**Kick-off memo: table-top hydraulic crane ship and reef**

We want a construction kit for children of eight and over. They build a toy research ship with a water-driven crane and, beside it, a reef with a snapping fish. Schools and parents want hydraulics that a child can see working, with no battery.

**What it must do**
- Three movements (crane swing, boom lift, fish bite) each have a hand control loose on the table and a closed line of coloured water.
- The crane carries 50 g. It swings at least 80° and its boom lifts through at least 40°. A load hung on the hook beside the ship must come in over the foredeck.
- The fish opens at least 40 mm at the tips of its mouth, and rises at least 20 mm as it bites.
- A flag hoists by hand over at least 70 mm.
- A 10 N push works each control, and everything stays where it is left. A child will also lean on a control with 50 N at the end of its travel; nothing may break or come off.

**Limits**
- Ship, without the overhanging boom: 350 × 200 mm. Reef, without its water line: 180 × 130 mm. Nothing higher than 260 mm in any pose.
- Under 500 g dry.
- Every loose piece lies flat in our 350 × 250 mm retail box.
- Built by hand with a screwdriver at most, and no wet glue.
- Indoor use; EN 71-1.

**Business**
- 20,000 kits a year, at a middle price. Cost matters: we can't carry much tooling for one title.
- We make educational toys. We have moulding presses, printing, sheet cutting, woodworking, small turned parts and a packing line. Our suppliers cover fasteners, packaging, textiles, laboratory disposables, small motors, springs and pressed metal.

The designer's answer:

## What a thumb sets

Two forces govern the kit: 10 N to work it and 50 N to abuse it. I use the same 5 ml syringe at both ends of each line, so travel passes 1:1. Its 12.45 mm bore has 122 mm² of piston.

- 10 N gives 0.8 bar; 50 N gives 4.1 bar.
- Pulling relies on the atmosphere: 0.1 MPa × 122 mm² = 12 N at most. Loads must therefore rise on the push stroke.
- 5 ml / 122 mm² gives 41 mm of stroke, which caps every linkage.

## Choices weighed

| Choice | Taken | Alternative | Why it loses |
|---|---|---|---|
| Structure | 3 mm plywood | 4 mm plywood | about 375 g of wood × 4/3, plus 45 g of other parts, is 545 g: over 500 g |
| | laser-cut | moulded plastic | 48 different shapes, each needing a cavity |
| Syringe | 5 ml | 3 ml, about 9 mm bore | 50 N / 63.6 mm² = 7.9 bar |
| Swing | crank | rack and pinion | a steadier lever, but needs teeth in 3 mm plywood and a guide |
| Boom | pushed from below | pulled at its tail | the load would rise on suction, limited to 12 N |
| Fish | three pairs of links | one or two pairs of 43 mm links | they rise 9 or 18 mm before the jaws shut; 20 is asked |

## Swinging from below the deck

A syringe on the foredeck would stand where the load lands, so it lies level under the deck and pushes a 26 mm crank. A 90° swing takes 36.8 mm of its 41 mm.

The lever is shortest at the ends, 18.3 mm, so 10 N gives 0.18 N m. I estimate that the loaded crane asks 3.5 N at the piston, plus about 3 N of friction in each of the two pistons. That leaves little margin.

The 54 mm foot rests on the deck and a 53 mm crank disc lies beneath it. An acetal hub 3.5 mm long passes through the 3 mm deck, so the screw draws everything tight and still leaves 0.5 mm of end play. The column's tenons run through curved slots in the deck, whose ends are the stops. At 50 N each tenon takes 50 × 18.3 / (2 × 16.4) = 28 N.

## Lifting on the push stroke

The lift syringe slants up between the column cheeks and pushes a peg 53 mm out along the boom. The boom runs from 9° to 57° above level. At the bottom the piston has 0.2 mm left.

The lever falls from 35.3 to 14.9 mm as the boom rises. At the top the payload asks 0.49 N × 49 mm / 14.9 mm = 1.6 N. With the boom's own weight it is about 2 N, and with the pistons' friction about 8 N.

A peg in the boom's tail meets a stop plate at the top. A 50 N push loads it with about 48 N. Over the 17 mm between the levers that is 48 × 17 / 4 = 204 N mm, or 32 MPa in 4 mm beech.

With the crane swung to port and the boom down, the hook hangs 16 mm outside the hull's side plate and 12 mm outside the end of the bow plate. With the boom up it hangs over the foredeck, 19 mm inside the side plate.

## A fish that rises as it bites

Three crossed pairs of links stand behind the reef panel. One foot is fixed, and the syringe pushes the other 11.8 mm toward it. The links steepen from 41.5° to 63°. The jaws meet at 61°, and the rest takes up play in the pegs.

Average force at the jaw tips is 10 N × 11.8 / 53 = 2 N, but 11 N if a child pushes with 50 N, and more deeper in the mouth. That a finger is safe there and between the links isn't shown: the pinch must be worked out and tried before release. The syringe's flange, the fixed foot and the slider's end stops all sit in one upright frame, so the thrust stays in that plate.

## Pieces and how they are made

| Pieces | Material | Process | What it asks of the shape |
|---|---|---|---|
| 64 plates: hull, cabin, crane, reef, links | plywood, 3 mm | laser; show faces printed | flat; slots 2.92 mm wide |
| 13 pegs | beech | turned or parted off from dowel | steps along one axis |
| Mast | beech | sawn from 5 mm dowel | chamfered foot |
| Slew hub, pivot sleeve | acetal | drilled and parted off | plain bushes |
| Jaws, flag | card | steel-rule die | one outline each; the flag's hem is rolled afterwards |

Plates cross in half-lap slots or take tenons, 0.08 mm tight, so they need no glue. Plywood thickness varies by lot, so each lot is measured and the slots are cut to it.

**Bought:** six syringes, soft PVC tube, two nylon M6 screws with nuts, one nylon expanding rivet for the crank pin, adhesive pads and 2 mm cord, cut to length.

Two plywood discs pressed on the mast guide the flag's cord, and a knotted cord keeps the lift syringe in its trunnion. Cable ties would do both, but a child would need scissors to trim their three tails. If the boom is lifted by hand, the knot must hold up to 12 N of suction and 3 N of piston friction, 15 N in all.

## Water lines

The tubes are 5 mm outside and push 8 mm onto the nozzles.

- **Boom:** through a porthole, up an 8 mm hole in the deck, then in a free arch to the column. The arch gives slack for the swing.
- **Swing:** through another porthole and along under the deck.
- **Fish:** along the front of the reef and round its end.

## Building and service

1. Fit a tube to each working syringe, fill it and purge it nozzle up, before it is built in.
2. Press the trunnion on the lift syringe and knot the cord below it. Build the boom round this syringe, then slide that group into the column from the front.
3. Set the crane in the deck and screw on the crank. Add the slew syringe from below, then its rivet.
4. Push on the hull sides, then the cross plates, the cabin and the mast with its two guides. Tie on the hook and thread the flag's cord.
5. Lay up the scissor on its frame, press it into the reef base, and add syringe, panel and corals.
6. Push on the filled hand syringes last.

The jaws go on with adhesive pads and the flag is self-adhesive. The screws undo. A tube can be pulled off and its line refilled at the hand syringe.

## Check against the brief

| Target | Verdict |
|---|---|
| 50 g payload, in over the foredeck | met by geometry; the force, about 8 N to lift and 9.5 N to swing of the 10 N, is an estimate to be tested; a load wider than about 23 mm can rub the end of the bow plate. This stays open: you have yet to tell us the widest load, and a wider one needs a longer boom |
| Swing 80°, boom 40° | met: 90° and 48° |
| Mouth 40 mm, rise 20 mm | met: over 50 mm, and at least 23 mm at either tip |
| Flag 70 mm | met: 80 mm, but it must be turned aside to pass the cabin |
| Works at 10 N, stays put | to be tested; piston friction is an estimate, and the swing is the tightest |
| Survives 50 N | missed: 4.1 bar in syringes rated for 3 bar, see below; the rest is to be tested |
| Ship 350 × 200 mm | met: 301 × 179 mm |
| Reef 180 × 130 mm | met: about 156 × 113 mm over the corals |
| Height 260 mm | met: about 228 mm with the boom up; the fish reaches 198 mm |
| Under 500 g | met by estimate: 420 g |
| Box 350 × 250 mm | met: the sides are 301 × 94 mm, the deck 259 × 176 mm |
| Screwdriver, no wet glue | met once the flag's cord is cut longer, see below: the cord comes cut to length and is knotted by hand; its grip on the syringe, the guides' grip on the mast and a child's strength on the tight slots are to be tested |
| EN 71-1 | to be tested |
| 20,000 a year, middle price | little tooling: no moulds, and steel-rule dies for three card shapes only; 1.28 million laser-cut pieces a year; not costed, so laser time and the kit's price must be worked out first |

**Weak spots**
- A 50 N push makes 4.1 bar in syringes rated for 3 bar, and nothing relieves it. It presses a tube off with about 5 N (0.41 MPa × 12.6 mm²); I estimate the tube's grip at 15 N. Before release all six syringes must give way to 5 ml ones of the same bore that their maker rates above 4.1 bar, at a higher price. These must have held a 50 N push and, as a tighter piston may rub more, still swing the loaded crane with 10 N. The mounts must be cut to the new collars, flanges and thumb pads. This change is not in the model yet: it still has the syringes rated for 3 bar.
- The hook's seat comes no lower than 87 mm above the table. It rises 62 mm and the bulwark is 62 mm high, so no length of cord would let it take a load off the table and clear the side. Loads are hung on by hand or on a sling.
- The return swing depends on suction, so air in that line will show there first.
- The flag's cord is listed at 320 mm. Its loop takes 2 × 146 mm between the guides and about 10 mm round each, 312 mm in all, and the 8 mm left are too few for a knot. It must be cut to 400 mm and knotted just below the flag, as a knot can't pass the guides' eyes. The parts list still says 320 mm.

design.py (build123d, millimetres) builds the pieces and their assembly, and ends with product, the parts list, where each made piece names the folder of its shop programs. Its other words: bodies: what moves as one, the first standing still; joins: how the copies of a body hold; joints: a tree, each at 0 in the pose drawn; after: joints that move first; flexible: thin and springy; stops: copies that meet at the end of a range; loops: pins that close a linkage; couples: gears, screws, belts and cables; cables: drawn only; order: each copy with the way it comes from, and how far; show: about six seconds of the product at work; set: formed after fitting; in_place: wound, tied or threaded where it sits; carries: the load of its use; yearly: how many are made in a year; spec: the ratings, loads, sizes and flows of such a product; drives: what moves each axis; tools: tool points with their payload. Part 1 of 2:

FILE: design.py
"""Research ship with a water-driven crane, and a reef with a snapping fish: a plywood construction kit."""

from math import cos, radians, sin

from build123d import *


# ---------------------------------------------------------------- stock and fits
PLY = 3  # birch; set to the measured thickness of each lot, which sizes every slot
GRIP = 0.08  # interference of every slot, mortise and tight hole; the plywood needs no glue
SLOT = PLY - GRIP
LEAD = 0.5  # lead-in on tenons and slot mouths
PLAY = 0.3  # between plates that turn on each other
EAR = 4  # how far a halved plate stands out beyond its mate
CARD = 1
PEG_D, PEG_LONG, PEG_JAW, PEG_PROUD = 4, 22.5, 8, 0.7
PEG_CHAMFER, BUSH_CHAMFER = 0.5, 0.3
JOURNAL_D, PEG_PLAY = 5, 0.2  # a pivot peg is pressed in up to its journal, which sets the play both ways
PEG_TIGHT, PEG_FREE = PEG_D - GRIP, JOURNAL_D + PEG_PLAY
LINK_JOURNAL, YOKE_JOURNAL = PLY + PEG_PLAY, PLY + 2 * PEG_PLAY  # their lengths
HEAD_D, HEAD_H = 9, 3
RING_D = 9  # the two rings beside the lift syringe's yoke
RAIL_SLOT_W, RAIL_SLOT_H = 7, 19.5  # the openings of all railings

# ---------------------------------------------------------------- hull (x from the stem head, aft)
BEAM = 170
SIDE_Y = (BEAM - PLY) / 2
HULL_L, KEEL_FORE, KEEL_AFT = 301, 25, 281
KNUCKLE, FOREFOOT = (3.5, 33), (15.5, 17)
BULWARK_Z, GANGWAY_Z, STERN_Z = 62, 55, 94
GANGWAY_X, SHEER_X = (69, 141), (193, 250)
PORTHOLE_D, PORTHOLE_Z, PORTHOLE_X = 11, 14, (43, 75, 107, 225, 256.5)
SIDE_SLOTS_X, RAIL_SLOTS_Z, RAIL_PITCH = 273, 79.5, 10.5
DECK_Z = 35  # top face
DECK_UNDER = DECK_Z - PLY
DECK_TENON_W, DECK_TENON_X = 26, (33, 132.5, 242.5)
TUBE_HOLE_D, TUBE_HOLE_X = 8, 110.5
BOW_X, BOW_FOOT, BOW_DIP_Z, BOW_DIP_Y = 10, 33, 51.5, (39, 49)
BOW_LAP = (BOW_FOOT + BULWARK_Z) / 2
TRANSOM_X = 273
POOP_Z, POOP_FORE, POOP_BAY, POOP_BAY_W, POOP_LAP = 60, 245.5, 10, 120, 266  # the stern deck
TRANSOM_H = POOP_Z - PLY
RAIL_X, STERN_SLOTS, STERN_PITCH = 294.5, 9, 17
RAIL_LAP = (POOP_Z + STERN_Z) / 2
CROSS_W = BEAM + 2 * EAR + 1

# ---------------------------------------------------------------- cabin, mast and flag
CABIN_FORE, CABIN_BACK_X, CABIN_Y = 137.5, 208, 35.5
CABIN_TOP, CABIN_STEP_X, CABIN_STEP_Z = 134.5, 157, 116
CABIN_LAP_Z, CABIN_HOOK = 84.5, (3, 10)  # the hook behind the back wall
CABIN_SLOTS_X, CABIN_SLOTS_Z = 183, 120
CABIN_W = 2 * (CABIN_Y + EAR) + PLY
CABIN_MID_X = (CABIN_FORE + CABIN_BACK_X - PLY / 2) / 2
CABIN_TENON_W = 36
WINDOW_TOP, WINDOW_R = 95, 5
SIDE_WINDOWS = ((163, 32, 37.5), (193, 16, 32.5))  # middle, width, height
BACK_WINDOW = (52, 37.5)
ROOF_Z = 104
MAST_X, MAST_D, MAST_L, MAST_TOP = 233.5, 5, 170, 198
MAST_COLLAR_D = 30
CORD_D, KNOT_D, KNOT_L, KNOT_TAIL = 2, 5, 10, 6
HALYARD_X = (MAST_X - 12.2, MAST_X - 6.5)  # the part with the flag, the part along the mast
GUIDE_D, GUIDE_EYE_D = 20, CORD_D + 0.6
GUIDE_TOP_Z = 191
GUIDE_LOW_Z = 45
FLAG_W, FLAG_H, FLAG_T, FLAG_TOP = 37.5, 26.5, 0.3, 187
FLAG_EDGE = ((0, 0), (-6, 0.4), (-23, -1), (-34, 0.5), (-37, -1.5), (-36.5, -13), (-FLAG_W, -24), (-34.5, -FLAG_H), (-23, -FLAG_H), (-8, -25), (0, -FLAG_H))
GUM = 0.05  # the self-adhesive back of the flag
HEM_R, HEM_TURN = CORD_D / 2 + GUM, 35  # the hem goes this far past a half turn round the halyard, and as far back
FLAP_L, FLAP_INSET = 10, 2  # its flap is stuck to the flag's back
HEM_SLOPE = (HEM_R * (1 + cos(radians(HEM_TURN))) - (HEM_R + FLAG_T) * (1 - cos(radians(HEM_TURN))) - GUM) / sin(radians(HEM_TURN))
FLAG_DROP = 80
FLAG_HOIST = (HALYARD_X[0], 0, FLAG_TOP - FLAG_H / 2)

# ---------------------------------------------------------------- syringe, 5 ml (z from the shoulder toward the thumb)
BARREL_D, BORE, BARREL_L, BARREL_END = 13.7, 12.45, 65, 1
COLLAR_D, COLLAR_BORE, COLLAR_L = 10, 7.8, 7
COLLAR_RINGS, RING_PITCH, RING_R = 3, 1.2, 0.25
SHOULDER_R = 1
TIP_D, TIP_L, TIP_BORE, LUER = 4, 8.8, 2, 0.06  # 6 % Luer taper, ISO 80369-7
FLANGE = (24, 17, 1.4)
PLUNGER_L, STEM_D, NECK_D, NECK_L, WAIST_L = 77.2, 8.4, 5.5, 3, 13
PAD_W, PAD_H, PAD_T, FLARE_D = 17, 12.5, 2, 11
PISTON_D, PISTON_L, SEAL_D, SEAL_ROOT, SEAL_W, SEAL_Z = 12.1, 5.5, 12.9, 9.4, 3.5, 1
SEAL_RIBS, SEAL_EDGE_R = 3, 0.4
CLOSED = BARREL_END + PLUNGER_L  # shoulder to thumb face
TUBE_D, TUBE_SEAT = 5, 8  # soft PVC, 3 mm bore, stretched this far over each nozzle: it grips with about 15 N, and a thumb's 50 N press it off with 5

# ---------------------------------------------------------------- mounts of the working syringes
YOKE_W, YOKE_JAW, YOKE_NOSE = 23, 3, 5.5  # width; jaw behind the pad; beyond the eye
LIFT_REACH, SLEW_REACH, FISH_REACH = 5.5, 18, 6.5  # thumb face to eye
TRUNNION_W, TRUNNION_L, TRUNNION_TENON = 16, 20, 6  # along its axis; across it; the tenons that carry its discs
DISC_D = 11  # round journals on the trunnions' tenons
LUG_H, LUG_W, LUG_TENON = 7.5, 17, 9
LUG_Y = TRUNNION_W / 2 + PLAY + PLY / 2
STRAP_Y, STRAP_LAP, STRAP_HOOK = (7.2, 13.5), 10, 3.5  # its edges and its cross-lap, from the barrel's axis

# ---------------------------------------------------------------- crane (x from the slew axis, aft)
SLEW_X, SLEW = 43, -16
SLEW_ENDS = (-25, 65)  # from the bow to port: at the second the hook hangs over the foredeck, or over the side with the boom down
SLEW_SWING, SLEW_MIDDLE = SLEW_ENDS[1] - SLEW_ENDS[0], sum(SLEW_ENDS) / 2
FOOT_D, FOOT_Z = 54, DECK_Z + PLY
HUB_D, HUB_L, HUB_PLAY = 10, PLY + 0.5, 0.4  # a bush between foot and crank, which turns in the deck and sets the end play
CRANK_D, CRANK_R, ARM_W, ARM_EYE_D = 53, 26, 14, 12
CRANK_Z = DECK_Z - HUB_L - PLY
ARM_Z = CRANK_Z - 2 * PLY
RIVET_D, RIVET_L, RIVET_HEAD, RIVET_SPREAD = 5, 12, (9, 2.5), 6  # the crank pin is an expanding rivet, whose legs spread over the upper arm
RIVET_GRIP, RIVET_HOLE, RIVET_WAY = YOKE_JOURNAL + 2 * PLY, 5.1, 8  # under its head; in the arms; round its legs
COLUMN_TENON_W, CRANK_TENON_W, TENON_PLAY = 16, 9, 0.6  # the narrow tenons swing in two curved slots of the deck, whose ends stop the slew
SLEW_RAM = (159.5, 18, DECK_UNDER - PLY / 2 - LUG_Y)  # the trunnion under the deck
RIB_TENON_X, RIB_TENON_W = 29.5, 9  # from the cabin's middle, under its sides
SLEW_LUG_W, SLEW_LUG_TENON = 22, 12
NOZZLE_WAY = (14, 11)  # the nozzle and its tube swing in this opening
BOOM_GAP, BOOM_PLAY = 23, 0.4
BOOM_Y = (BOOM_GAP + PLY) / 2
COLUMN_Y = BOOM_Y + PLY + BOOM_PLAY
COLUMN = ((-19.5, FOOT_Z), (18.5, FOOT_Z), (8.5, 109, 40), (-10.5, 153, 9), (-29, 155, 3.5), (-18.5, 105, 20), (-20, 72))
COLUMN_TIE_W, TIE_SLANT = 2 * (COLUMN_Y + EAR) + PLY, 24
UPPER_TIE_AT, UPPER_TIE_L = (0.7, 110.3), 15
LOWER_TIE_L, LUG_AT = 27, 1.5  # the lugs stand this far behind the tie's middle
LIFT_RAM = (-11, 84.5)  # the trunnion in the column
PIVOT = (-16, 142)
SCREW_D, SCREW_HEAD, SCREW_SLOT, SCREW_HOLE = 6, (12, 3.6), (1.6, 1.6), 6.2  # ISO 1580 M6
PIVOT_SCREW_L, SLEW_SCREW_L = 45, 25
NUT_AF, NUT_H = 10, 5.2  # ISO 4032 M6
SLEEVE_D, SLEEVE_L = 8, 2 * COLUMN_Y + PLY + 0.2  # screw and nut are drawn tight on its ends, and so can't pinch the boom
PIVOT_HOLE, BOOM_HOLE = SLEEVE_D + 0.2, SLEEVE_D + 0.3

# ---------------------------------------------------------------- boom (x from the pivot to the tip) and hook
LUFF, LUFF_RANGE = 31, (-22, 26)  # down until the piston bottoms, up until the stop
BOOM_TOP = 7.5
BOOM = ((100.5, BOOM_TOP, 3.5), (-21, BOOM_TOP, 10), (-25.5, -9, 14), (-7, -24, 8), (97, -5, 2))
BOOM_TIE_X, BOOM_TIE_TONGUE = (24, 78.5), 4
BOOM_TIE_W = 2 * (BOOM_Y + EAR) + PLY
CORD_HOLE, CORD_HOLE_D = (91.5, 1.5), 6
LEVER_PIN, LEVER_BOSS_D = (53, -3), 14.5
LEVER_TOP = 3
LEVER = ((-21, -4.5, 5), (3, -7, 6), (10, -3.5, 6), (46, -9, 10), (58, -9, 10), (96.5, -4.5, 2), (96.5, LEVER_TOP, 1), (14, LEVER_TOP, 10), (3, 6.5, 8), (-21, 6, 5))
STOP_PIN, STOP_BOSS_D, STOP_TENON_W = (-16, 1), 14, 7
LEVER_Y = BOOM_Y - PLY
HOOK_DROP, HOOK_W, HOOK_EYE_D = 43, 16, 5.5
HOOK_KNOT, HOOK_HEAD, HOOK_WAIST, HOOK_BOWL = 11, 4.5, -6.5, -24  # from the eye
HOOK_THROAT_D = 7.5

# ---------------------------------------------------------------- reef (x along the panel's face, y behind it)
REEF_AT, REEF_TURN = (-171.5, -59.5), -3
REEF_BASE = ((-12, -3), (-5, -11), (12, -7), (32, -4), (57, -6.5), (88, -19), (112, -35.5), (126, -41), (136, -31), (139, -12), (142, 8), (134, 30), (105, 38),
             (70, 42), (42, 58), (18, 62), (-2, 59), (-9, 48), (-8, 22))
PANEL = (  # lobe by lobe
    ((134, 3), (135, 15), (137, 28), (140.5, 32.5), (140.5, 38.5), (136, 40.5), (133, 46), (129, 58), (126, 61)),
    ((125, 63.5), (128, 69.5), (125, 72.5), (118, 70.5), (114.5, 69.5)),
    ((110.5, 72), (109.5, 77), (106.5, 81), (95, 81.5), (85.5, 78.5), (82.5, 74), (82.5, 65)),
    ((74.5, 65.5), (76, 73), (71, 78), (64, 79.5), (52, 77), (43, 72), (36, 63)),
    ((28, 65), (28, 72.5), (23, 76.5), (15, 76.5), (9, 78.5), (6.5, 77), (7.5, 73), (12, 70.5), (18.5, 69), (21, 65), (20, 60.5)),
    ((11.5, 58), (9, 61), (3, 65), (-3.5, 66.5), (-5, 63.5), (-1, 59), (5, 55), (8.5, 52.5)),
    ((7, 47.5), (3, 47.5), (-3.5, 49.5), (-6, 47.5), (-5, 43.5), (-1, 41.5), (5, 43), (8.5, 44.5)),
    ((10, 40), (4, 36), (2, 30), (4, 23), (6, 17.5), (3, 13), (1, 8), (0, 3)))
PANEL_TENON_X, PANEL_TENON_W = (24, 100), 26
FAN_AT, FAN_TURN, FAN_TENON = (105, -15.5), -33.5, (15.5, 22)
FAN_CORAL = (
    ((31, 3), (33, 9.5), (36.5, 14), (34, 17), (32, 19)),
    ((33, 22), (35.5, 21.5), (38.5, 21.5), (38, 24), (36.5, 25)),
    ((36.5, 27), (38, 28.5), (38.5, 32.5), (36, 34.5), (37, 39), (37.5, 45), (36, 48.5), (33.5, 47.5), (32, 46.5)),
    ((29, 48.5), (29.5, 54), (27.5, 57.5), (24.5, 57), (22, 56)),
    ((19.5, 58), (20.5, 63), (16, 65.5), (13.5, 62), (13, 58.5)),
    ((9.5, 58.5), (7.5, 62.5), (4, 61), (4, 58), (4, 55)),
    ((1.5, 53), (-2, 54), (-6.5, 52), (-4.5, 47.5), (-7.5, 42.5), (-5.5, 41.5), (-4, 41.5)),
    ((-4, 37.5), (-8, 37.5), (-11.5, 36), (-10.5, 31.5), (-11, 24), (-8, 19.5), (-6.5, 15.5), (-3, 14), (-2.5, 11), (0, 8), (0, 3)))
TALL_AT, TALL_TURN, TALL_TENON = (19, 45.5), 38, (0, 14)
TALL_CORAL = (
    ((11, 3), (11, 18), (18, 33), (23, 43), (31, 55), (34, 70), (38, 80), (36, 89), (38.5, 101), (34.5, 105.5), (31.5, 100), (28.5, 85), (26, 72), (18, 58), (11.5, 47)),
    ((7.5, 48.5), (8.5, 56), (12.5, 74), (17, 90), (18.5, 102), (15, 108.5), (12, 104), (11.5, 94.5)),
    ((6.5, 94), (3.5, 104), (0, 109.5), (-2, 105), (1, 90), (3.5, 72), (2.5, 54), (2, 49)),
    ((-2, 49), (-2.5, 54), (-3, 75), (-5, 93), (-8.5, 97.5), (-10.5, 101), (-11.5, 117), (-15, 125), (-18, 120), (-16, 100), (-14, 80), (-14.5, 73)),
    ((-21, 73), (-22, 88), (-23, 100), (-26.5, 104), (-29.5, 100), (-27, 88), (-27, 83.5)),
    ((-31.5, 83.5), (-33.5, 89.5), (-36, 92), (-37.5, 88), (-32, 77), (-25, 62), (-19, 46), (-12, 28), (-10, 16), (-11, 3)))

# ---------------------------------------------------------------- scissor and jaws
LINK_PITCH, LINK_W, LINK_END, LINK_R = 21.5, 14.5, 9.5, 3
LINK_OPEN, LINK_SHUT = 41.5, 63  # above level; the jaws meet at 61, and the rest takes up the pegs' play
SCISSOR_AT = (93, 58)  # the middle one of its three crossings
SHORT_ARM, LONG_ARM, FOOT_ARM = 14.5, 26.5, 20  # the lowest stage stands to the right, so that the syringe pushes its foot in a straight line
ARM_END_D, ARM_TAPER = 11, 8
FISH_STROKE = 2 * FOOT_ARM * (cos(radians(LINK_OPEN)) - cos(radians(LINK_SHUT)))
FRONT_Y = PLY + PEG_PLAY + HEAD_H + LINK_JOURNAL / 2  # the lower pegs' heads slide on the panel, and the rear links on the frame
LAYER = (PLY + LINK_JOURNAL) / 2
REAR_Y = FRONT_Y + LAYER
FISH_RAM_X, FISH_RAM_Y = -4.5, REAR_Y + PLY + PEG_PLAY  # the shoulder of the fish's syringe, in the frame's plane
FLANGE_X = FISH_RAM_X + BARREL_L  # its face toward the thumb
FRAME_FORE, FRAME_JAW, FRAME_NECK = 10, 7, 9.4
FRAME_BACK = ((124, 38, 10), (105, 62, 8), (90, 62, 8), (FLANGE_X - FLANGE[2] - FRAME_JAW, 36, 5))
FRAME_TENON, POST_TENON = (73, 38), (114, 32)  # middle, width
POST_W, POST_FOOT = 12, (36, 2.5)
HOLDER_X, CRADLE_D, ARCH_T, ARCH_LEG, ARCH_TENON = 15, 14.1, 5, 11, 8  # the barrel lies free, so that nothing pinches its piston
BRACE_X, BRACE_TENON_Z, BRACE_TENON_W = 47, 16.5, 10
UPPER_JAW_BACK = ((73.5, 170.5), (66.5, 163.5), (64.5, 155), (65, 141), (63.5, 134))
UPPER_JAW_CREST = ((60.5, 128), (62.5, 122.5), (58, 122), (52.5, 124.5), (56.5, 114), (52.5, 105), (56.5, 99.5), (57, 93.5))  # eye, then the fin's three bays
UPPER_TEETH = ((86.5, 101), (87, 104.5), (85.5, 106.5), (87.5, 110), (84, 112), (87.5, 116), (82.5, 118), (85.5, 122.5), (80.5, 124.5), (84.5, 129), (79, 132), (83.5, 136),
               (78.5, 138.5), (81.5, 142), (78.5, 144), (80.5, 147.5), (78, 149.5), (79, 152.5), (77, 154.5), (78, 157), (76, 159), (77, 161.5), (75.5, 163), (76.5, 165), (75, 166))
LOWER_JAW_BACK = ((122.5, 87), (128, 96.5), (131, 108), (132.5, 123), (135.5, 137), (136.5, 151), (135.5, 161), (132.5, 165.5), (130, 164))
LOWER_TEETH = ((128, 163.5), (128.5, 161), (126, 160), (126.5, 157.5), (124, 157), (124.5, 154), (121.5, 153), (122.5, 150), (119, 149), (120, 145), (115.5, 144),
               (118, 139.5), (112.5, 139), (115.5, 133.5), (109, 132.5), (112, 127), (105, 126.5), (108, 120.5), (101.5, 121), (104.5, 115.5), (98, 116), (100.5, 110.5),
               (95, 110.5), (97, 106.5), (95, 104))
JAW_LOBE_D = 11  # behind the link
TOOTH_R = 0.3

# ---------------------------------------------------------------- hand syringes on the table: flange, heading, slope, water
PINK = ((70, -160), -94.5, 2, 34)
BLUE = ((211, -169), -103, 2, 34)
TEAL = ((11.5, -111.5), -35, 1.7, 23.5)


def polar(length, angle):
    return Vector(length * cos(radians(angle)), length * sin(radians(angle)))


def scissor(rear, front):
    """A place of the scissor, so far from its middle crossing along the rear links and along the front links."""
    return Vector(SCISSOR_AT) + polar(rear, LINK_OPEN) + polar(front, 180 - LINK_OPEN)


LOWER_TIE_AT = Vector(LIFT_RAM) - polar(LUG_H + PLY / 2, TIE_SLANT + 90) - polar(LUG_AT, TIE_SLANT)
CRANK_PIN = polar(CRANK_R, 90 - SLEW_MIDDLE)
PUSHED_FOOT, FIXED_FOOT = scissor(-SHORT_ARM - FOOT_ARM, -LONG_ARM), scissor(-SHORT_ARM, -LONG_ARM - FOOT_ARM)
CROSSINGS = scissor(-SHORT_ARM, -LONG_ARM), scissor(0, 0), scissor(LINK_PITCH, LINK_PITCH)
LEFT_KNEES, RIGHT_KNEES = (scissor(-SHORT_ARM, 0), scissor(0, LINK_PITCH)), (scissor(0, -LONG_ARM), scissor(LINK_PITCH, 0))
JAW_PEGS = scissor(LINK_PITCH, 2 * LINK_PITCH), scissor(2 * LINK_PITCH, LINK_PITCH)
FISH_RAM_Z = PUSHED_FOOT.Y
FISH_FILL = PUSHED_FOOT.X - FISH_REACH - CLOSED - FISH_RAM_X  # water in its syringe, with the jaws open


# ================================================================ features that the plates share
class Outline(BaseSketchObject):
    """A polygon through corners (x, y), or (x, y, radius) where they are rounded."""

    def __init__(self, *corners):
        with BuildSketch() as shape:
            with BuildLine():
                FilletPolyline(*[c[:2] for c in corners], radius=[c[2] if len(c) > 2 else 0 for c in corners], close=True)
            make_face()
        face = shape.face()
        super().__init__(face if face.normal_at().Z > 0 else -face)


class Lobed(BaseSketchObject):
    """A free outline on a straight foot: a spline round each lobe, and a tangent arc in the notch between two."""

    def __init__(self, *lobes):
        with BuildSketch() as shape:
            with BuildLine():
                heading = Vector(lobes[0][1]) - Vector(lobes[0][0])
                for points, following in zip(lobes, (*lobes[1:], None)):
                    ends = heading.normalized(), (Vector(points[-1]) - Vector(points[-2])).normalized()
                    Spline(*points, tangents=ends, tangent_scalars=(1, 1))
                    if following:
                        heading = TangentArc(points[-1], following[0], tangent=ends[1]) % 1
                Line(lobes[-1][-1], lobes[0][0])
            make_face()
        super().__init__(shape.sketch)


class Tenon(BaseSketchObject):
    """A tongue with a lead-in, from its shoulder toward +y."""

    def __init__(self, width, length=PLY, rotation=0):
        with BuildSketch() as shape:
            Rectangle(width, length, align=(Align.CENTER, Align.MIN))
            chamfer(shape.vertices().group_by(Axis.Y)[-1], LEAD)
        super().__init__(shape.sketch, rotation)


class Halving(BaseSketchObject):
    """Cuts one half of a cross-lap, from its closed end toward +y; the mouth at depth is flared."""

    def __init__(self, depth, rotation=0, width=SLOT):
        with BuildSketch() as shape:
            Rectangle(width, depth, align=(Align.CENTER, Align.MIN))
            Polygon((width / 2, depth - LEAD), (width / 2 + LEAD, depth), (width / 2 + LEAD, depth + PLY), (-width / 2 - LEAD, depth + PLY),
                    (-width / 2 - LEAD, depth), (-width / 2, depth - LEAD), align=None)
        super().__init__(shape.sketch, rotation, mode=Mode.SUBTRACT)


def mortise(width, rotation=0):
    """Cuts the tight hole for a tenon of that width."""
    Rectangle(width - GRIP, SLOT, rotation, mode=Mode.SUBTRACT)


def hole(d):
    Circle(d / 2, mode=Mode.SUBTRACT)


def curved_slot():
    """The way of a column's tenon through the deck, evenly about +y."""
    inner, outer = COLUMN_Y - PLY / 2 - TENON_PLAY, Vector(CRANK_TENON_W / 2, COLUMN_Y + PLY / 2).length + TENON_PLAY
    with BuildSketch(mode=Mode.PRIVATE) as shape:
        Polygon((0, 0), polar(2 * outer, 90 - SLEW_SWING / 2), polar(2 * outer, 90 + SLEW_SWING / 2), align=None)
        for end in (-SLEW_SWING / 2, SLEW_SWING / 2):
            Rectangle(CRANK_TENON_W, 2 * outer, end, align=ON_EDGE)
        Circle(outer, mode=Mode.INTERSECT)
        hole(2 * inner)
    return shape.sketch


def pad_seat(reach):
    """Cuts the tight slot for a thumb pad, whose face lies reach before the origin, and the throat for its flared neck."""
    back, flare, neck = -reach - PAD_T, FLARE_D / 2 + PLAY, NECK_D / 2 + PLAY
    with Locations((-reach - PAD_T / 2, 0)):
        Rectangle(PAD_T - GRIP, PAD_W - GRIP, mode=Mode.SUBTRACT)
    Polygon((back + GRIP, -flare), (back + GRIP, flare), (back - YOKE_JAW, neck), (back - YOKE_JAW, -neck), align=None, mode=Mode.SUBTRACT)


def mirrored(plate):
    """The other hand of a plate that is printed on one face."""
    with BuildPart() as part:
        add(plate)
        mirror(about=Plane.YZ, mode=Mode.REPLACE)
    return part.part


def railing(x, z, count, pitch):
    """Cuts a row of upright openings about x."""
    with Locations((x, z)), GridLocations(pitch, 0, count, 1):
        SlotOverall(RAIL_SLOT_H, RAIL_SLOT_W, rotation=90, mode=Mode.SUBTRACT)


def pair(x, y):
    """Two places, left and right of the middle."""
    return Locations((-x, y), (x, y))


ON_EDGE, ON_END = (Align.CENTER, Align.MIN), (Align.CENTER, Align.CENTER, Align.MIN)


# ================================================================ hull
def make_hull_side():
    with BuildPart() as part:
        with BuildSketch():
            with BuildLine():
                FilletPolyline((KEEL_FORE, 0), (KEEL_AFT, 0), (HULL_L, POOP_Z), (HULL_L, STERN_Z), (SHEER_X[1], STERN_Z), (SHEER_X[0], BULWARK_Z),
                               (GANGWAY_X[1] + 1, BULWARK_Z), (GANGWAY_X[1] - 1, GANGWAY_Z), (GANGWAY_X[0] + 1, GANGWAY_Z), (GANGWAY_X[0] - 1, BULWARK_Z),
                               (0, BULWARK_Z), KNUCKLE, radius=(0, 0, 0, 50, 8, 3, 4, 4, 3, 0))
                ThreePointArc(KNUCKLE, FOREFOOT, (KEEL_FORE, 0))
            make_face()
            with Locations(*[(x, PORTHOLE_Z) for x in PORTHOLE_X]):
                hole(PORTHOLE_D)
            with Locations(*[(x, DECK_Z - PLY / 2) for x in DECK_TENON_X]):
                mortise(DECK_TENON_W)
            railing(SIDE_SLOTS_X, RAIL_SLOTS_Z, 3, RAIL_PITCH)
            with Locations((BOW_X, BOW_LAP)):
                Halving(BULWARK_Z - BOW_LAP)
            with Locations((TRANSOM_X, TRANSOM_H / 2)):
                Halving(TRANSOM_H / 2, 180)
            with Locations((POOP_LAP, POOP_Z - PLY / 2)):
                Halving(HULL_L - 1 - POOP_LAP, -90)
            with Locations((RAIL_X, RAIL_LAP)):
                Halving(STERN_Z - RAIL_LAP)
        extrude(amount=PLY)
    return part.part


def make_starboard_side():
    return mirrored(make_hull_side())


def make_main_deck():
    slot = curved_slot()
    with BuildPart() as part:
        with BuildSketch():
            with Locations(((BOW_X + TRANSOM_X) / 2, 0)):
                Rectangle(TRANSOM_X - BOW_X - PLY - 2 * PLAY, BEAM - 2 * PLY)
            for side, way in ((1, 0), (-1, 180)):
                with Locations(*[(x, side * (BEAM / 2 - PLY)) for x in DECK_TENON_X]):
                    Tenon(DECK_TENON_W, 2 * PLY, way)
                with Locations((CABIN_MID_X, side * CABIN_Y)):
                    mortise(CABIN_TENON_W)
                    with pair(RIB_TENON_X, 0):
                        mortise(RIB_TENON_W)
            with Locations((CABIN_BACK_X, 0)):
                mortise(CABIN_TENON_W, 90)
            with Locations((SLEW_X, 0)):
                hole(HUB_D + HUB_PLAY)
                with PolarLocations(0, 2, SLEW_MIDDLE):
                    add(slot, mode=Mode.SUBTRACT)
            with Locations((TUBE_HOLE_X, 0)):
                hole(TUBE_HOLE_D)
            with Locations((MAST_X, 0)):
                hole(MAST_D - GRIP)
        extrude(amount=PLY)
    return part.part


def make_bow_plate():
    inner, outer = BOW_DIP_Y
    with BuildPart() as part:
        with BuildSketch():
            Outline((-CROSS_W / 2, BOW_FOOT), (CROSS_W / 2, BOW_FOOT), (CROSS_W / 2, BULWARK_Z), (outer, BULWARK_Z, 10), (inner, BOW_DIP_Z, 10),
                    (-inner, BOW_DIP_Z, 10), (-outer, BULWARK_Z, 10), (-CROSS_W / 2, BULWARK_Z))
            with pair(SIDE_Y, BOW_LAP):
                Halving(BOW_LAP - BOW_FOOT, 180)
        extrude(amount=PLY)
    return part.part


def make_transom():
    with BuildPart() as part:
        with BuildSketch():
            Rectangle(CROSS_W, TRANSOM_H, align=ON_EDGE)
            with pair(SIDE_Y, TRANSOM_H / 2):
                Halving(TRANSOM_H / 2)
        extrude(amount=PLY)
    return part.part


def make_stern_deck():
    with BuildPart() as part:
        with BuildSketch():
            with BuildLine():
                Polyline((POOP_FORE, -POOP_BAY_W / 2), (POOP_FORE, -CROSS_W / 2), (HULL_L, -CROSS_W / 2), (HULL_L, CROSS_W / 2), (POOP_FORE, CROSS_W / 2), (POOP_FORE, POOP_BAY_W / 2))
                ThreePointArc((POOP_FORE, POOP_BAY_W / 2), (POOP_FORE + POOP_BAY, 0), (POOP_FORE, -POOP_BAY_W / 2))
            make_face()
            with Locations((POOP_LAP, -SIDE_Y), (POOP_LAP, SIDE_Y)):
                Halving(POOP_LAP - POOP_FORE, 90)
        extrude(amount=PLY)
    return part.part


def make_stern_rail():
    with BuildPart() as part:
        with BuildSketch():
            with Locations((0, POOP_Z)):
                Rectangle(CROSS_W, STERN_Z - POOP_Z, align=ON_EDGE)
            railing(0, RAIL_SLOTS_Z, STERN_SLOTS, STERN_PITCH)
            with pair(SIDE_Y, RAIL_LAP):
                Halving(RAIL_LAP - POOP_Z, 180)
        extrude(amount=PLY)
    return part.part


def make_deck_rib():  # one under each cabin side: they prop the deck, and take the slew syringe's thrust in their planes
    ram_x, _, ram_z = SLEW_RAM
    with BuildPart() as part:
        with BuildSketch():
            with Locations((CABIN_MID_X, 0)):
                Rectangle(2 * (CABIN_MID_X - CABIN_FORE), DECK_UNDER, align=ON_EDGE)
                with pair(RIB_TENON_X, DECK_UNDER):
                    Tenon(RIB_TENON_W)
            with Locations((ram_x, ram_z - LUG_Y)):
                mortise(SLEW_LUG_TENON)
            with Locations((ram_x, DECK_UNDER - PLY)):
                Rectangle(SLEW_LUG_W + 2 * PLAY, PLY, align=ON_EDGE, mode=Mode.SUBTRACT)
                Tenon(SLEW_LUG_TENON)
        extrude(amount=PLY)
    return part.part


def make_slew_lug():  # below the slew trunnion, from rib to rib
    half = CABIN_Y - PLY / 2
    with BuildPart() as part:
        with BuildSketch():
            Rectangle(SLEW_LUG_W, 2 * half)
            with PolarLocations(half, 2, start_angle=90):
                Tenon(SLEW_LUG_TENON, rotation=-90)
            with Locations((0, SLEW_RAM[1])):
                hole(DISC_D + PLAY)
        extrude(amount=PLY)
    return part.part


def make_slew_bridge():  # above the slew trunnion, shut in between the ribs and the deck
    with BuildPart() as part:
        with BuildSketch():
            Rectangle(SLEW_LUG_W, CABIN_W)
            with Locations((0, -CABIN_Y), (0, CABIN_Y)):
                mortise(SLEW_LUG_TENON)
            with Locations((0, SLEW_RAM[1])):
                hole(DISC_D + PLAY)
        extrude(amount=PLY)
    return part.part


# ================================================================ cabin, mast and flag
def make_cabin_side():
    back = CABIN_BACK_X - PLY / 2
    hook_w, hook_h = CABIN_HOOK
    with BuildPart() as part:
        with BuildSketch():
            Outline((CABIN_FORE, DECK_Z), (back + PLY + hook_w, DECK_Z), (back + PLY + hook_w, CABIN_LAP_Z + hook_h, 2), (back + SLOT, CABIN_LAP_Z + hook_h),
                    (back + SLOT, CABIN_LAP_Z), (back, CABIN_LAP_Z), (back, CABIN_TOP), (CABIN_STEP_X, CABIN_TOP, 12), (CABIN_STEP_X, CABIN_STEP_Z), (CABIN_FORE, CABIN_STEP_Z, 3))
            with Locations((CABIN_MID_X, DECK_Z)):
                Tenon(CABIN_TENON_W, rotation=180)
            for x, width, height in SIDE_WINDOWS:
                with Locations((x, WINDOW_TOP - height / 2)):
                    RectangleRounded(width, height, WINDOW_R, mode=Mode.SUBTRACT)
            railing(CABIN_SLOTS_X, CABIN_SLOTS_Z, 4, RAIL_PITCH)
            with Locations((CABIN_MID_X, ROOF_Z - PLY / 2)):
                Halving(CABIN_MID_X - CABIN_FORE, 90)
        extrude(amount=PLY)
    return part.part


def make_port_cabin_side():
    return mirrored(make_cabin_side())


def make_cabin_back():
    with BuildPart() as part:
        with BuildSketch():
            Outline((-CABIN_W / 2, DECK_Z), (CABIN_W / 2, DECK_Z), (CABIN_W / 2, CABIN_TOP, 6), (-CABIN_W / 2, CABIN_TOP, 6))
            with Locations((0, DECK_Z)):
                Tenon(CABIN_TENON_W, rotation=180)
            with Locations((0, WINDOW_TOP - BACK_WINDOW[1] / 2)):
                RectangleRounded(*BACK_WINDOW, WINDOW_R, mode=Mode.SUBTRACT)
            railing(0, CABIN_SLOTS_Z, 5, RAIL_PITCH)
            with pair(CABIN_Y, CABIN_LAP_Z):
                Halving(CABIN_LAP_Z - DECK_Z, 180)
        extrude(amount=PLY)
    return part.part


def make_cabin_roof():
    length = 2 * (CABIN_MID_X - CABIN_FORE)
    with BuildPart() as part:
        with BuildSketch():
            Rectangle(length, CABIN_W)
            with Locations((0, -CABIN_Y), (0, CABIN_Y)):
                Halving(length / 2, -90)
        extrude(amount=PLY)
    return part.part


def make_mast():
    with BuildPart() as part:
        Cylinder(MAST_D / 2, MAST_L, align=ON_END)
        chamfer(part.edges().group_by(Axis.Z)[0], PEG_CHAMFER)
    return part.part


def make_mast_collar():
    with BuildPart() as part:
        with BuildSketch():
            Circle(MAST_COLLAR_D / 2)
            hole(MAST_D - GRIP)
        extrude(amount=PLY)
    return part.part


def make_halyard_guide():  # pressed on the mast; the halyard runs through its eye and back round its rim
    with BuildPart() as part:
        with BuildSketch():
            Circle(GUIDE_D / 2)
            hole(MAST_D - GRIP)
            with Locations((HALYARD_X[1] - MAST_X, 0)):
                hole(GUIDE_EYE_D)
        extrude(amount=PLY)
    return part.part


def make_cord_knot():
    with BuildPart() as part:
        Cylinder(KNOT_D / 2, KNOT_L)
        fillet(part.edges().filter_by(GeomType.CIRCLE), (KNOT_D - CORD_D) / 2)
        Cylinder(CORD_D / 2, KNOT_TAIL, rotation=(0, -90, 0), align=ON_END)
    return part.part


def make_halyard():
    with BuildPart() as part:
        Cylinder(CORD_D / 2, FLAG_H)
    return part.part


def make_flag():
    with BuildPart() as part:
        with BuildSketch():
            with BuildLine():
                Spline(*FLAG_EDGE)
                Line(FLAG_EDGE[-1], FLAG_EDGE[0])
            make_face()
        extrude(amount=FLAG_T, dir=(0, 0, 1))
        with BuildSketch(Plane.XZ.offset(FLAP_INSET)):
            with BuildLine():
                hem = JernArc((0, FLAG_T / 2), (1, 0), HEM_R + FLAG_T / 2, -180 - HEM_TURN)
                slope = PolarLine(hem @ 1, HEM_SLOPE, direction=hem % 1)
                knee = JernArc(slope @ 1, slope % 1, HEM_R + FLAG_T / 2, HEM_TURN)
                PolarLine(knee @ 1, FLAP_L, 180)
            trace(line_width=FLAG_T)
        extrude(amount=FLAG_H - 2 * FLAP_INSET, dir=(0, -1, 0))
    return part.part


# ================================================================ crane
def make_crane_foot():
    with BuildPart() as part:
        with BuildSketch():
            Circle(FOOT_D / 2)
            hole(SCREW_HOLE)
            with Locations((0, -COLUMN_Y), (0, COLUMN_Y)):
                mortise(COLUMN_TENON_W)
        extrude(amount=PLY)
    return part.part


def make_slew_hub():
    with BuildPart() as part:
        Cylinder(HUB_D / 2, HUB_L, align=ON_END)
        chamfer(part.edges().group_by(Axis.Z)[-1], BUSH_CHAMFER)
        Hole(SCREW_HOLE / 2)
    return part.part


def make_slew_crank():  # its rim keeps the crane upright in the deck
    with BuildPart() as part:
        with BuildSketch():
            Circle(CRANK_D / 2)
            hole(SCREW_HOLE)
            with Locations((0, -COLUMN_Y), (0, COLUMN_Y)):
                mortise(CRANK_TENON_W)
            with GridLocations(2 * CRANK_PIN.X, 2 * CRANK_PIN.Y, 2, 2):  # a notch for the rivet, whichever way the disc goes on
                hole(RIVET_WAY)
        extrude(amount=PLY)
    return part.part


def make_crank_arm():  # two of them carry the crank's rivet
    root = Vector(0, COLUMN_Y)
    reach = CRANK_PIN - root
    with BuildPart() as part:
        with BuildSketch():
            RectangleRounded(ARM_W, 2 * COLUMN_Y + ARM_W, ARM_W / 3)
            SlotCenterPoint(root + reach / 2, CRANK_PIN, ARM_EYE_D)
            hole(SCREW_HOLE)
            with Locations(CRANK_PIN):
                hole(RIVET_HOLE)
            with Locations((0, -COLUMN_Y), (0, COLUMN_Y)):
                mortise(CRANK_TENON_W)
        extrude(amount=PLY)
    return part.part


def make_crank_rivet():  # body and pin as one, with the pin pushed home; the slew yoke lies on its head
    head_d, head_h = RIVET_HEAD
    with BuildPart() as part:
        with BuildSketch(Plane.XZ):
            Outline((0, -head_h), (head_d / 2, -head_h, head_h / 2), (head_d / 2, 0), (RIVET_D / 2, 0), (RIVET_D / 2, RIVET_GRIP),
                    (RIVET_SPREAD / 2, RIVET_GRIP + LEAD), (RIVET_D / 2 - LEAD, RIVET_L), (0, RIVET_L))
        revolve(axis=Axis.Z)
    return part.part


def make_column_cheek():
    with BuildPart() as part:
        with BuildSketch():
            Outline(*COLUMN)
            with Locations((0, FOOT_Z)):
                Tenon(COLUMN_TENON_W, PLY - PLAY, 180)
                Tenon(CRANK_TENON_W, FOOT_Z - ARM_Z, 180)
            with Locations(PIVOT):
                hole(PIVOT_HOLE)
            with Locations(LOWER_TIE_AT):
                Halving(LOWER_TIE_L / 2 - 1.5, TIE_SLANT + 90)
            with Locations(UPPER_TIE_AT):
                Halving(UPPER_TIE_L / 2 - 1, TIE_SLANT - 90)
        extrude(amount=PLY)
    return part.part


def make_lower_tie():
    with BuildPart() as part:
        with BuildSketch():
            Rectangle(LOWER_TIE_L, COLUMN_TIE_W)
            with Locations((0, -COLUMN_Y), (0, COLUMN_Y)):
                Halving(LOWER_TIE_L / 2, -90)
            with Locations((LUG_AT, -LUG_Y), (LUG_AT, LUG_Y)):
                mortise(LUG_TENON)
            with Locations((LUG_AT + 2, 0)):
                SlotOverall(*NOZZLE_WAY, mode=Mode.SUBTRACT)
        extrude(amount=PLY)
    return part.part


def make_upper_tie():
    with BuildPart() as part:
        with BuildSketch():
            Rectangle(UPPER_TIE_L, COLUMN_TIE_W)
            with Locations((0, -COLUMN_Y), (0, COLUMN_Y)):
                Halving(UPPER_TIE_L / 2, 90)
            mortise(STOP_TENON_W)
        extrude(amount=PLY)
    return part.part


def make_luff_stop():  # stands between the upper tie and the pivot screw; the peg in the boom's tail meets its back
    screw = (Vector(PIVOT) - Vector(UPPER_TIE_AT)).rotate(Axis.Z, -TIE_SLANT) - Vector(0, PLY / 2)
    pin = screw + Vector(-STOP_PIN[0], STOP_PIN[1]).rotate(Axis.Z, -LUFF - LUFF_RANGE[1] - TIE_SLANT)
    edge = pin.X - PEG_D / 2
    with BuildPart() as part:
        with BuildSketch():
            Outline((-STOP_TENON_W, 0), (STOP_TENON_W / 2 + 1.5, 0), (edge, pin.Y / 2, 10), (edge, screw.Y), (screw.X - STOP_BOSS_D / 2 + LEAD, screw.Y))
            Tenon(STOP_TENON_W, rotation=180)
            with Locations(screw):
                Circle(STOP_BOSS_D / 2)
                hole(PIVOT_HOLE)
        extrude(amount=PLY)
    return part.part


def make_boom_cheek():
    with BuildPart() as part:
        with BuildSketch():
            Outline(*BOOM)
            hole(BOOM_HOLE)
            with Locations(CORD_HOLE):
                hole(CORD_HOLE_D)
            with Locations(*[(x, 0) for x in BOOM_TIE_X]):
                Halving(BOOM_TOP)
        extrude(amount=PLY)
    return part.part


def make_boom_lever():  # lines the cheek, and leads the lift syringe's force straight to the cord and the stop
    with BuildPart() as part:
        with BuildSketch():
            Outline(*LEVER)
            Circle(LEVER_BOSS_D / 2)
            hole(BOOM_HOLE)
            with Locations(LEVER_PIN, STOP_PIN):
                hole(PEG_TIGHT)
            with Locations(CORD_HOLE):
                hole(CORD_HOLE_D)
            with Locations(*[(x, 0) for x in BOOM_TIE_X]):
                Halving(LEVER_TOP)
        extrude(amount=PLY)
    return part.part


def make_boom_tie():
    with BuildPart() as part:
        with BuildSketch():
            Rectangle(BOOM_TIE_W, 2 * BOOM_TOP)
            with pair((BOOM_Y + LEVER_Y) / 2, 0):  # each slot grips a cheek and its lever
                Halving(BOOM_TOP, 180, PLY + SLOT)
            with Locations((0, -BOOM_TIE_TONGUE)):  # room for the lift syringe's plunger
                Rectangle(BOOM_GAP, BOOM_TOP, align=(Align.CENTER, Align.MAX), mode=Mode.SUBTRACT)
        extrude(amount=PLY)
    return part.part


def make_hook():
    r, throat = HOOK_W / 2, HOOK_THROAT_D / 2
    tip, heel = Vector(0, HOOK_BOWL) + polar((r + throat) / 2, 190), Vector(0, HOOK_BOWL) + polar(r, 68)
    with BuildPart() as part:
        with BuildSketch():
            with Locations((0, HOOK_BOWL)):
                Circle(r)
                Polygon((0, 0), polar(2 * r, 115), polar(2 * r, 190), align=None, mode=Mode.SUBTRACT)  # the mouth
            with Locations(tip):
                Circle((r - throat) / 2)
            Outline((-r, HOOK_HEAD), (-r, HOOK_WAIST), (-1.5, HOOK_BOWL + throat - 1), (heel.X, heel.Y), (r, HOOK_WAIST), (r, HOOK_HEAD))
            with Locations((0, HOOK_BOWL)):
                hole(HOOK_THROAT_D)
            hole(HOOK_EYE_D)
        extrude(amount=PLY)
    return part.part


def screw(length):
    head_d, head_h = SCREW_HEAD
    with BuildPart() as part:
        Cylinder(head_d / 2, head_h, align=ON_END)
        fillet(part.edges().group_by(Axis.Z)[-1], head_h / 2)
        Cylinder(SCREW_D / 2, length, align=(Align.CENTER, Align.CENTER, Align.MAX))
        chamfer(part.edges().group_by(Axis.Z)[0], LEAD)
        with Locations((0, 0, head_h)):
            Box(head_d, SCREW_SLOT[0], 2 * SCREW_SLOT[1], mode=Mode.SUBTRACT)
    return part.part


def make_pivot_screw():
    return screw(PIVOT_SCREW_L)


def make_slew_screw():  # draws foot, hub and crank together
    return screw(SLEW_SCREW_L)


def make_pivot_nut():
    with BuildPart() as part:
        with BuildSketch():
            RegularPolygon(NUT_AF / 2, 6, major_radius=False)
        extrude(amount=NUT_H)
        Hole(SCREW_D / 2)
    return part.part


def make_pivot_sleeve():  # the boom turns on it
    with BuildPart() as part:
        Cylinder(SLEEVE_D / 2, SLEEVE_L, align=ON_END)
        chamfer(part.edges().group_by(Axis.Z)[-1], BUSH_CHAMFER)
        Hole(SCREW_HOLE / 2)
    return part.part


# ================================================================ syringes and their mounts
def make_syringe_barrel():
    with BuildPart() as part:
        with BuildSketch(Plane.XZ):
            Outline((TIP_BORE / 2, -TIP_L), (TIP_D / 2, -TIP_L), ((TIP_D + LUER * TIP_L) / 2, 0), (COLLAR_BORE / 2, 0), (COLLAR_BORE / 2, -COLLAR_L), (COLLAR_D / 2, -COLLAR_L),
                    (COLLAR_D / 2, 0), (BARREL_D / 2, 0, SHOULDER_R), (BARREL_D / 2, BARREL_L), (BORE / 2, BARREL_L), (BORE / 2, BARREL_END), (TIP_BORE / 2, BARREL_END))
            with Locations(*[(COLLAR_D / 2, (k + 1) * RING_PITCH - COLLAR_L) for k in range(COLLAR_RINGS)]):
                hole(2 * RING_R)
        revolve(axis=Axis.Z)
        with BuildSketch(Plane.XY.offset(BARREL_L)):
            Ellipse(FLANGE[0] / 2, FLANGE[1] / 2)
            hole(BORE)
        extrude(amount=-FLANGE[2])
    return part.part


def make_syringe_plunger():
    pad = PLUNGER_L - PAD_T
    with BuildPart() as part:
        with BuildSketch(Plane.XZ):
            Outline((0, 0), (PISTON_D / 2, 0), (PISTON_D / 2, SEAL_Z), (SEAL_ROOT / 2, SEAL_Z), (SEAL_ROOT / 2, SEAL_Z + SEAL_W), (PISTON_D / 2, SEAL_Z + SEAL_W),
                    (PISTON_D / 2, PISTON_L), (STEM_D / 2, PISTON_L), (STEM_D / 2, pad - WAIST_L, 30), (NECK_D / 2, pad - NECK_L, 2), (FLARE_D / 2, pad), (0, pad))
        revolve(axis=Axis.Z)
        with BuildSketch(Plane.XY.offset(pad)):
            Ellipse(PAD_W / 2, PAD_H / 2)
        extrude(amount=PAD_T)
        fillet(part.edges().filter_by(GeomType.ELLIPSE), LEAD)
    return part.part


def make_piston_ring():
    with BuildPart() as part:
        with BuildSketch(Plane.XZ):
            Outline((SEAL_ROOT / 2, SEAL_Z), (SEAL_D / 2, SEAL_Z, SEAL_EDGE_R), (SEAL_D / 2, SEAL_Z + SEAL_W, SEAL_EDGE_R), (SEAL_ROOT / 2, SEAL_Z + SEAL_W))
            with Locations(*[(SEAL_D / 2, SEAL_Z + k * SEAL_W / SEAL_RIBS) for k in range(1, SEAL_RIBS)]):
                hole(2 * RING_R)
        revolve(axis=Axis.Z)
    return part.part


def yoke(reach):
    """Slides sideways over the thumb pad."""
    heel, shoulder = -reach - PAD_T - YOKE_JAW, -reach + YOKE_JAW
    with BuildPart() as part:
        with BuildSketch():
            Outline((heel, -YOKE_W / 2, 2), (shoulder, -YOKE_W / 2, 3), (YOKE_NOSE, -4, 4), (YOKE_NOSE, 4, 4), (shoulder, YOKE_W / 2, 3), (heel, YOKE_W / 2, 2))
            pad_seat(reach)
            hole(PEG_FREE)
        extrude(amount=PLY)
    return part.part


def make_plunger_yoke():
    return yoke(LIFT_REACH)


def make_slew_yoke():  # long enough for the thumb pad to clear the crank's arms
    return yoke(SLEW_REACH)


def make_collar_tie():  # cord knotted tight on the lift syringe's collar, so that it cannot be pulled out of its trunnion
    with BuildPart() as part:
        with BuildSketch():
            Circle(COLLAR_D / 2 + CORD_D)
            hole(COLLAR_D)
        extrude(amount=CORD_D / 2, both=True)
        with Locations((0, (COLLAR_D + KNOT_D) / 2 + LEAD, (CORD_D - KNOT_D) / 2)):  # the knot hangs clear of the trunnion
            Sphere(KNOT_D / 2)
    return part.part


def trunnion(strapped):
    """Sits on the nozzle's collar, against the barrel's shoulder."""
    with BuildPart() as part:
        with BuildSketch():
            RectangleRounded(2 * STRAP_Y[1] if strapped else TRUNNION_L, TRUNNION_W, 2)
            with PolarLocations(TRUNNION_W / 2, 2, start_angle=90):
                Tenon(TRUNNION_TENON, PLY + PLAY, -90)
            hole(COLLAR_D - GRIP)
            if strapped:
                with PolarLocations(STRAP_LAP, 2):
                    Halving(STRAP_Y[1] - STRAP_LAP, -90)
        extrude(amount=PLY)
    return part.part


def make_lift_trunnion():
    return trunnion(strapped=False)


def make_slew_trunnion():
    return trunnion(strapped=True)

def make_barrel_strap():  # hooks behind the flange, so that suction cannot draw the slew syringe out of its trunnion
    nose, tail, rim = -PLY - STRAP_HOOK, BARREL_L + STRAP_HOOK, FLANGE[0] / 2 + PLAY
    inner, outer = STRAP_Y
    toe = COLLAR_D / 2 + PLAY
    with BuildPart() as part:
        with BuildSketch():
            Outline((nose, toe), (-PLY / 2, toe), (-PLY / 2, inner), (tail, inner), (tail, rim + STRAP_HOOK, 2), (BARREL_L - 2 * STRAP_HOOK, rim + STRAP_HOOK, 5),
                    (BARREL_L - 4 * STRAP_HOOK, outer, 5), (nose, outer, 2))
            with Locations((-PLY / 2, STRAP_LAP)):
                Halving(STRAP_LAP - toe, 180)
            with Locations((BARREL_L - FLANGE[2], rim)):
                Halving(rim - inner, 180, 2 * FLANGE[2])
        extrude(amount=PLY)
    return part.part


def make_trunnion_disc():
    with BuildPart() as part:
        with BuildSketch():
            Circle(DISC_D / 2)
            mortise(TRUNNION_TENON)
        extrude(amount=PLY)
    return part.part


def make_trunnion_lug():
    with BuildPart() as part:
        with BuildSketch():
            Circle(LUG_W / 2)
            with Locations((0, -LUG_H)):
                Rectangle(LUG_W, LUG_H, align=(Align.CENTER, Align.MAX), mode=Mode.SUBTRACT)
                Rectangle(LUG_W, LUG_H, align=ON_EDGE)
                Tenon(LUG_TENON, rotation=180)
            hole(DISC_D + PLAY)
        extrude(amount=PLY)
    return part.part


def peg(length):
    with BuildPart() as part:
        Cylinder(PEG_D / 2, length, align=ON_END)
        chamfer(part.edges().filter_by(GeomType.CIRCLE), PEG_CHAMFER)
    return part.part


def headed_peg(journal, plies):
    """From its head at the origin: the journal, then the end that is pressed into so many plates."""
    with BuildPart() as part:
        Cylinder(HEAD_D / 2, HEAD_H, align=(Align.CENTER, Align.CENTER, Align.MAX))
        Cylinder(JOURNAL_D / 2, journal, align=ON_END)
        Cylinder(PEG_D / 2, journal + plies * PLY, align=ON_END)
        ends = part.edges().filter_by(GeomType.CIRCLE).group_by(Axis.Z)
        chamfer(ends[0] + ends[-1], PEG_CHAMFER)
    return part.part


def make_short_peg():
    return headed_peg(LINK_JOURNAL, 1)


def make_crank_peg():  # for the scissor's two feet; its head meets the panel before its end leaves the slider
    return headed_peg(YOKE_JOURNAL, 2)


def make_lift_peg():  # the yoke turns on its middle, between two rings that stop on the shoulders
    with BuildPart() as part:
        Cylinder(PEG_D / 2, PEG_LONG)
        chamfer(part.edges().filter_by(GeomType.CIRCLE), PEG_CHAMFER)
        Cylinder(JOURNAL_D / 2, YOKE_JOURNAL)
    return part.part


def make_long_peg():
    return peg(PEG_LONG)


def make_jaw_peg():
    return peg(PEG_JAW)


def make_peg_ring():
    with BuildPart() as part:
        with BuildSketch():
            Circle(RING_D / 2)
            hole(PEG_TIGHT)
        extrude(amount=PLY)
    return part.part


# ================================================================ reef
def make_reef_base():
    with BuildPart() as part:
        with BuildSketch():
            with BuildLine():
                Spline(*REEF_BASE, periodic=True)
            make_face()
            with Locations(*[(x, PLY / 2) for x in PANEL_TENON_X]):
                mortise(PANEL_TENON_W)
            for at, turn, (middle, width) in ((FAN_AT, FAN_TURN, FAN_TENON), (TALL_AT, TALL_TURN, TALL_TENON)):
                with Locations(Location(at, turn) * Pos(middle, PLY / 2)):
                    mortise(width)
            with Locations(*[(x, FISH_RAM_Y + (CRADLE_D + ARCH_LEG) / 2) for x in (HOLDER_X, BRACE_X)]):
                mortise(ARCH_TENON, 90)
            for (middle, width), y in ((FRAME_TENON, FISH_RAM_Y), (POST_TENON, FISH_RAM_Y - PLY)):
                with Locations((middle, y)):
                    mortise(width)
        extrude(amount=PLY)
    return part.part


def make_reef_panel():
    with BuildPart() as part:
        with BuildSketch():
            Lobed(*PANEL)
            with Locations(*[(x, PLY) for x in PANEL_TENON_X]):
                Tenon(PANEL_TENON_W, rotation=180)
            with Locations((BRACE_X, BRACE_TENON_Z)):
                mortise(BRACE_TENON_W, 90)
        extrude(amount=PLY)
    return part.part


def coral(lobes, middle, width):
    with BuildPart() as part:
        with BuildSketch():
            Lobed(*lobes)
            with Locations((middle, PLY)):
                Tenon(width, rotation=180)
        extrude(amount=PLY)
    return part.part


def make_fan_coral():
    return coral(FAN_CORAL, *FAN_TENON)


def make_tall_coral():
    return coral(TALL_CORAL, *TALL_TENON)


def arch(braced):
    """Goes down over the barrel, and holds it on the frame's bed."""
    r, foot = CRADLE_D / 2, PLY - FISH_RAM_Z
    front = PLY - FISH_RAM_Y + (0 if braced else PLAY)
    with BuildPart() as part:
        with BuildSketch():
            Outline((front, foot), (r + ARCH_LEG, foot), (r + ARCH_LEG, r + ARCH_T, 14), (front, r + ARCH_T, 3))
            with Locations((r + ARCH_LEG / 2, foot)):
                Tenon(ARCH_TENON, rotation=180)
            if braced:
                with Locations((front, BRACE_TENON_Z - FISH_RAM_Z)):
                    Tenon(BRACE_TENON_W, rotation=90)
            hole(CRADLE_D)
            Halving(-foot, 180, CRADLE_D)
        extrude(amount=PLY)
    return part.part


def make_barrel_holder():
    return arch(braced=False)


def make_panel_brace():
    return arch(braced=True)


def make_syringe_frame():  # holds the flange and the scissor's fixed foot, guides and stops the slider, and backs the links
    aft, jaw, bed = FRAME_BACK[0][0], FRAME_BACK[-1][0], FISH_RAM_Z - CRADLE_D / 2
    heel = PUSHED_FOOT.X - FISH_REACH - PAD_T - YOKE_JAW
    bays = ((jaw, FLANGE_X, CRADLE_D), (FLANGE_X - FLANGE[2], FLANGE_X + PLAY, FLANGE[0] + 2 * PLAY), (FLANGE_X, heel, FRAME_NECK),
            (heel, PUSHED_FOOT.X + FISH_STROKE + YOKE_NOSE, YOKE_W + PLAY))
    with BuildPart() as part:
        with BuildSketch():
            Outline((FRAME_FORE, PLY), (aft, PLY), *FRAME_BACK, (jaw, bed), (FRAME_FORE, bed, 3))
            with Locations((FRAME_TENON[0], PLY)):
                Tenon(FRAME_TENON[1], rotation=180)
            for start, end, height in bays:
                with Locations((start, FISH_RAM_Z)):
                    Rectangle(end - start, height, align=(Align.MIN, Align.CENTER), mode=Mode.SUBTRACT)
            with Locations(FIXED_FOOT):
                hole(PEG_TIGHT)
        extrude(amount=PLY)
    return part.part


def make_scissor_post():  # doubles the frame at the fixed foot, whose peg goes through both
    middle, width = POST_TENON
    with BuildPart() as part:
        with BuildSketch():
            with Locations(FIXED_FOOT):
                Circle(POST_W / 2)
                Rectangle(POST_W, FISH_RAM_Z - PLY, align=(Align.CENTER, Align.MAX))
                hole(PEG_TIGHT)
            with Locations((middle, PLY)):
                Rectangle(*POST_FOOT, align=ON_EDGE)
                Tenon(width, rotation=180)
        extrude(amount=PLY)
    return part.part


def make_scissor_slider():  # takes the thumb pad across its middle, carries the pushed foot's peg, and runs in the frame's window
    heel = FISH_REACH + PAD_T + YOKE_JAW
    with BuildPart() as part:
        with BuildSketch():
            with Locations(((YOKE_NOSE - heel) / 2, 0)):
                RectangleRounded(heel + YOKE_NOSE, YOKE_W, 1)
            pad_seat(FISH_REACH)
            hole(PEG_TIGHT)
        extrude(amount=PLY)
    return part.part


def link(lower, upper, *holes):
    """From its crossing, with the upper arm toward +x. An arm of LINK_PITCH is wide and square; the others are slim and round."""
    slim, wide, end = ARM_END_D / 2, LINK_W / 2, LINK_PITCH + LINK_END
    with BuildPart() as part:
        with BuildSketch():
            if lower == LINK_PITCH:
                RectangleRounded(2 * end, LINK_W, LINK_R)
            else:
                with Locations(((upper - lower) / 2, 0)):
                    SlotCenterToCenter(lower + upper, ARM_END_D)
                if upper == LINK_PITCH:
                    Outline((0, -slim), (ARM_TAPER, -wide), (end, -wide, LINK_R), (end, wide, LINK_R), (ARM_TAPER, wide), (0, slim))
            for x, d in zip((-lower, 0, upper), holes):
                with Locations((x, 0)):
                    hole(d)
        extrude(amount=PLY)
    return part.part


def make_foot_link():
    return link(FOOT_ARM, LONG_ARM, PEG_FREE, PEG_FREE, PEG_FREE)


def make_drive_link():
    return link(FOOT_ARM, SHORT_ARM, PEG_FREE, PEG_TIGHT, PEG_TIGHT)


def make_middle_link():
    return link(LONG_ARM, LINK_PITCH, PEG_FREE, PEG_FREE, PEG_TIGHT)


def make_rear_link():
    return link(SHORT_ARM, LINK_PITCH, PEG_TIGHT, PEG_TIGHT, PEG_FREE)


def make_front_link():
    return link(LINK_PITCH, LINK_PITCH, PEG_TIGHT, PEG_TIGHT, PEG_TIGHT)


def make_end_link():
    return link(LINK_PITCH, LINK_PITCH, PEG_FREE, PEG_FREE, PEG_TIGHT)


def make_upper_jaw():
    crest = (UPPER_JAW_BACK[-1], *UPPER_JAW_CREST)
    with BuildPart() as part:
        with BuildSketch():
            with BuildLine():
                Spline(*UPPER_JAW_BACK)
                for k in range(0, len(crest) - 1, 2):
                    ThreePointArc(*crest[k:k + 3])
                FilletPolyline(crest[-1], *UPPER_TEETH, UPPER_JAW_BACK[0], radius=TOOTH_R)
            make_face()
            with Locations(JAW_PEGS[0]):
                Circle(JAW_LOBE_D / 2)
                hole(PEG_D)
        extrude(amount=CARD)
    return part.part


def make_lower_jaw():
    with BuildPart() as part:
        with BuildSketch():
            with BuildLine():
                Spline(*LOWER_JAW_BACK)
                FilletPolyline(LOWER_JAW_BACK[-1], *LOWER_TEETH, LOWER_JAW_BACK[0], radius=TOOTH_R)
            make_face()
            with Locations(JAW_PEGS[1]):
                Circle(JAW_LOBE_D / 2)
                hole(PEG_D)
        extrude(amount=CARD)
    return part.part


# ================================================================ places
MID = Pos(0, 0, -PLY / 2)  # a plate by its middle plane
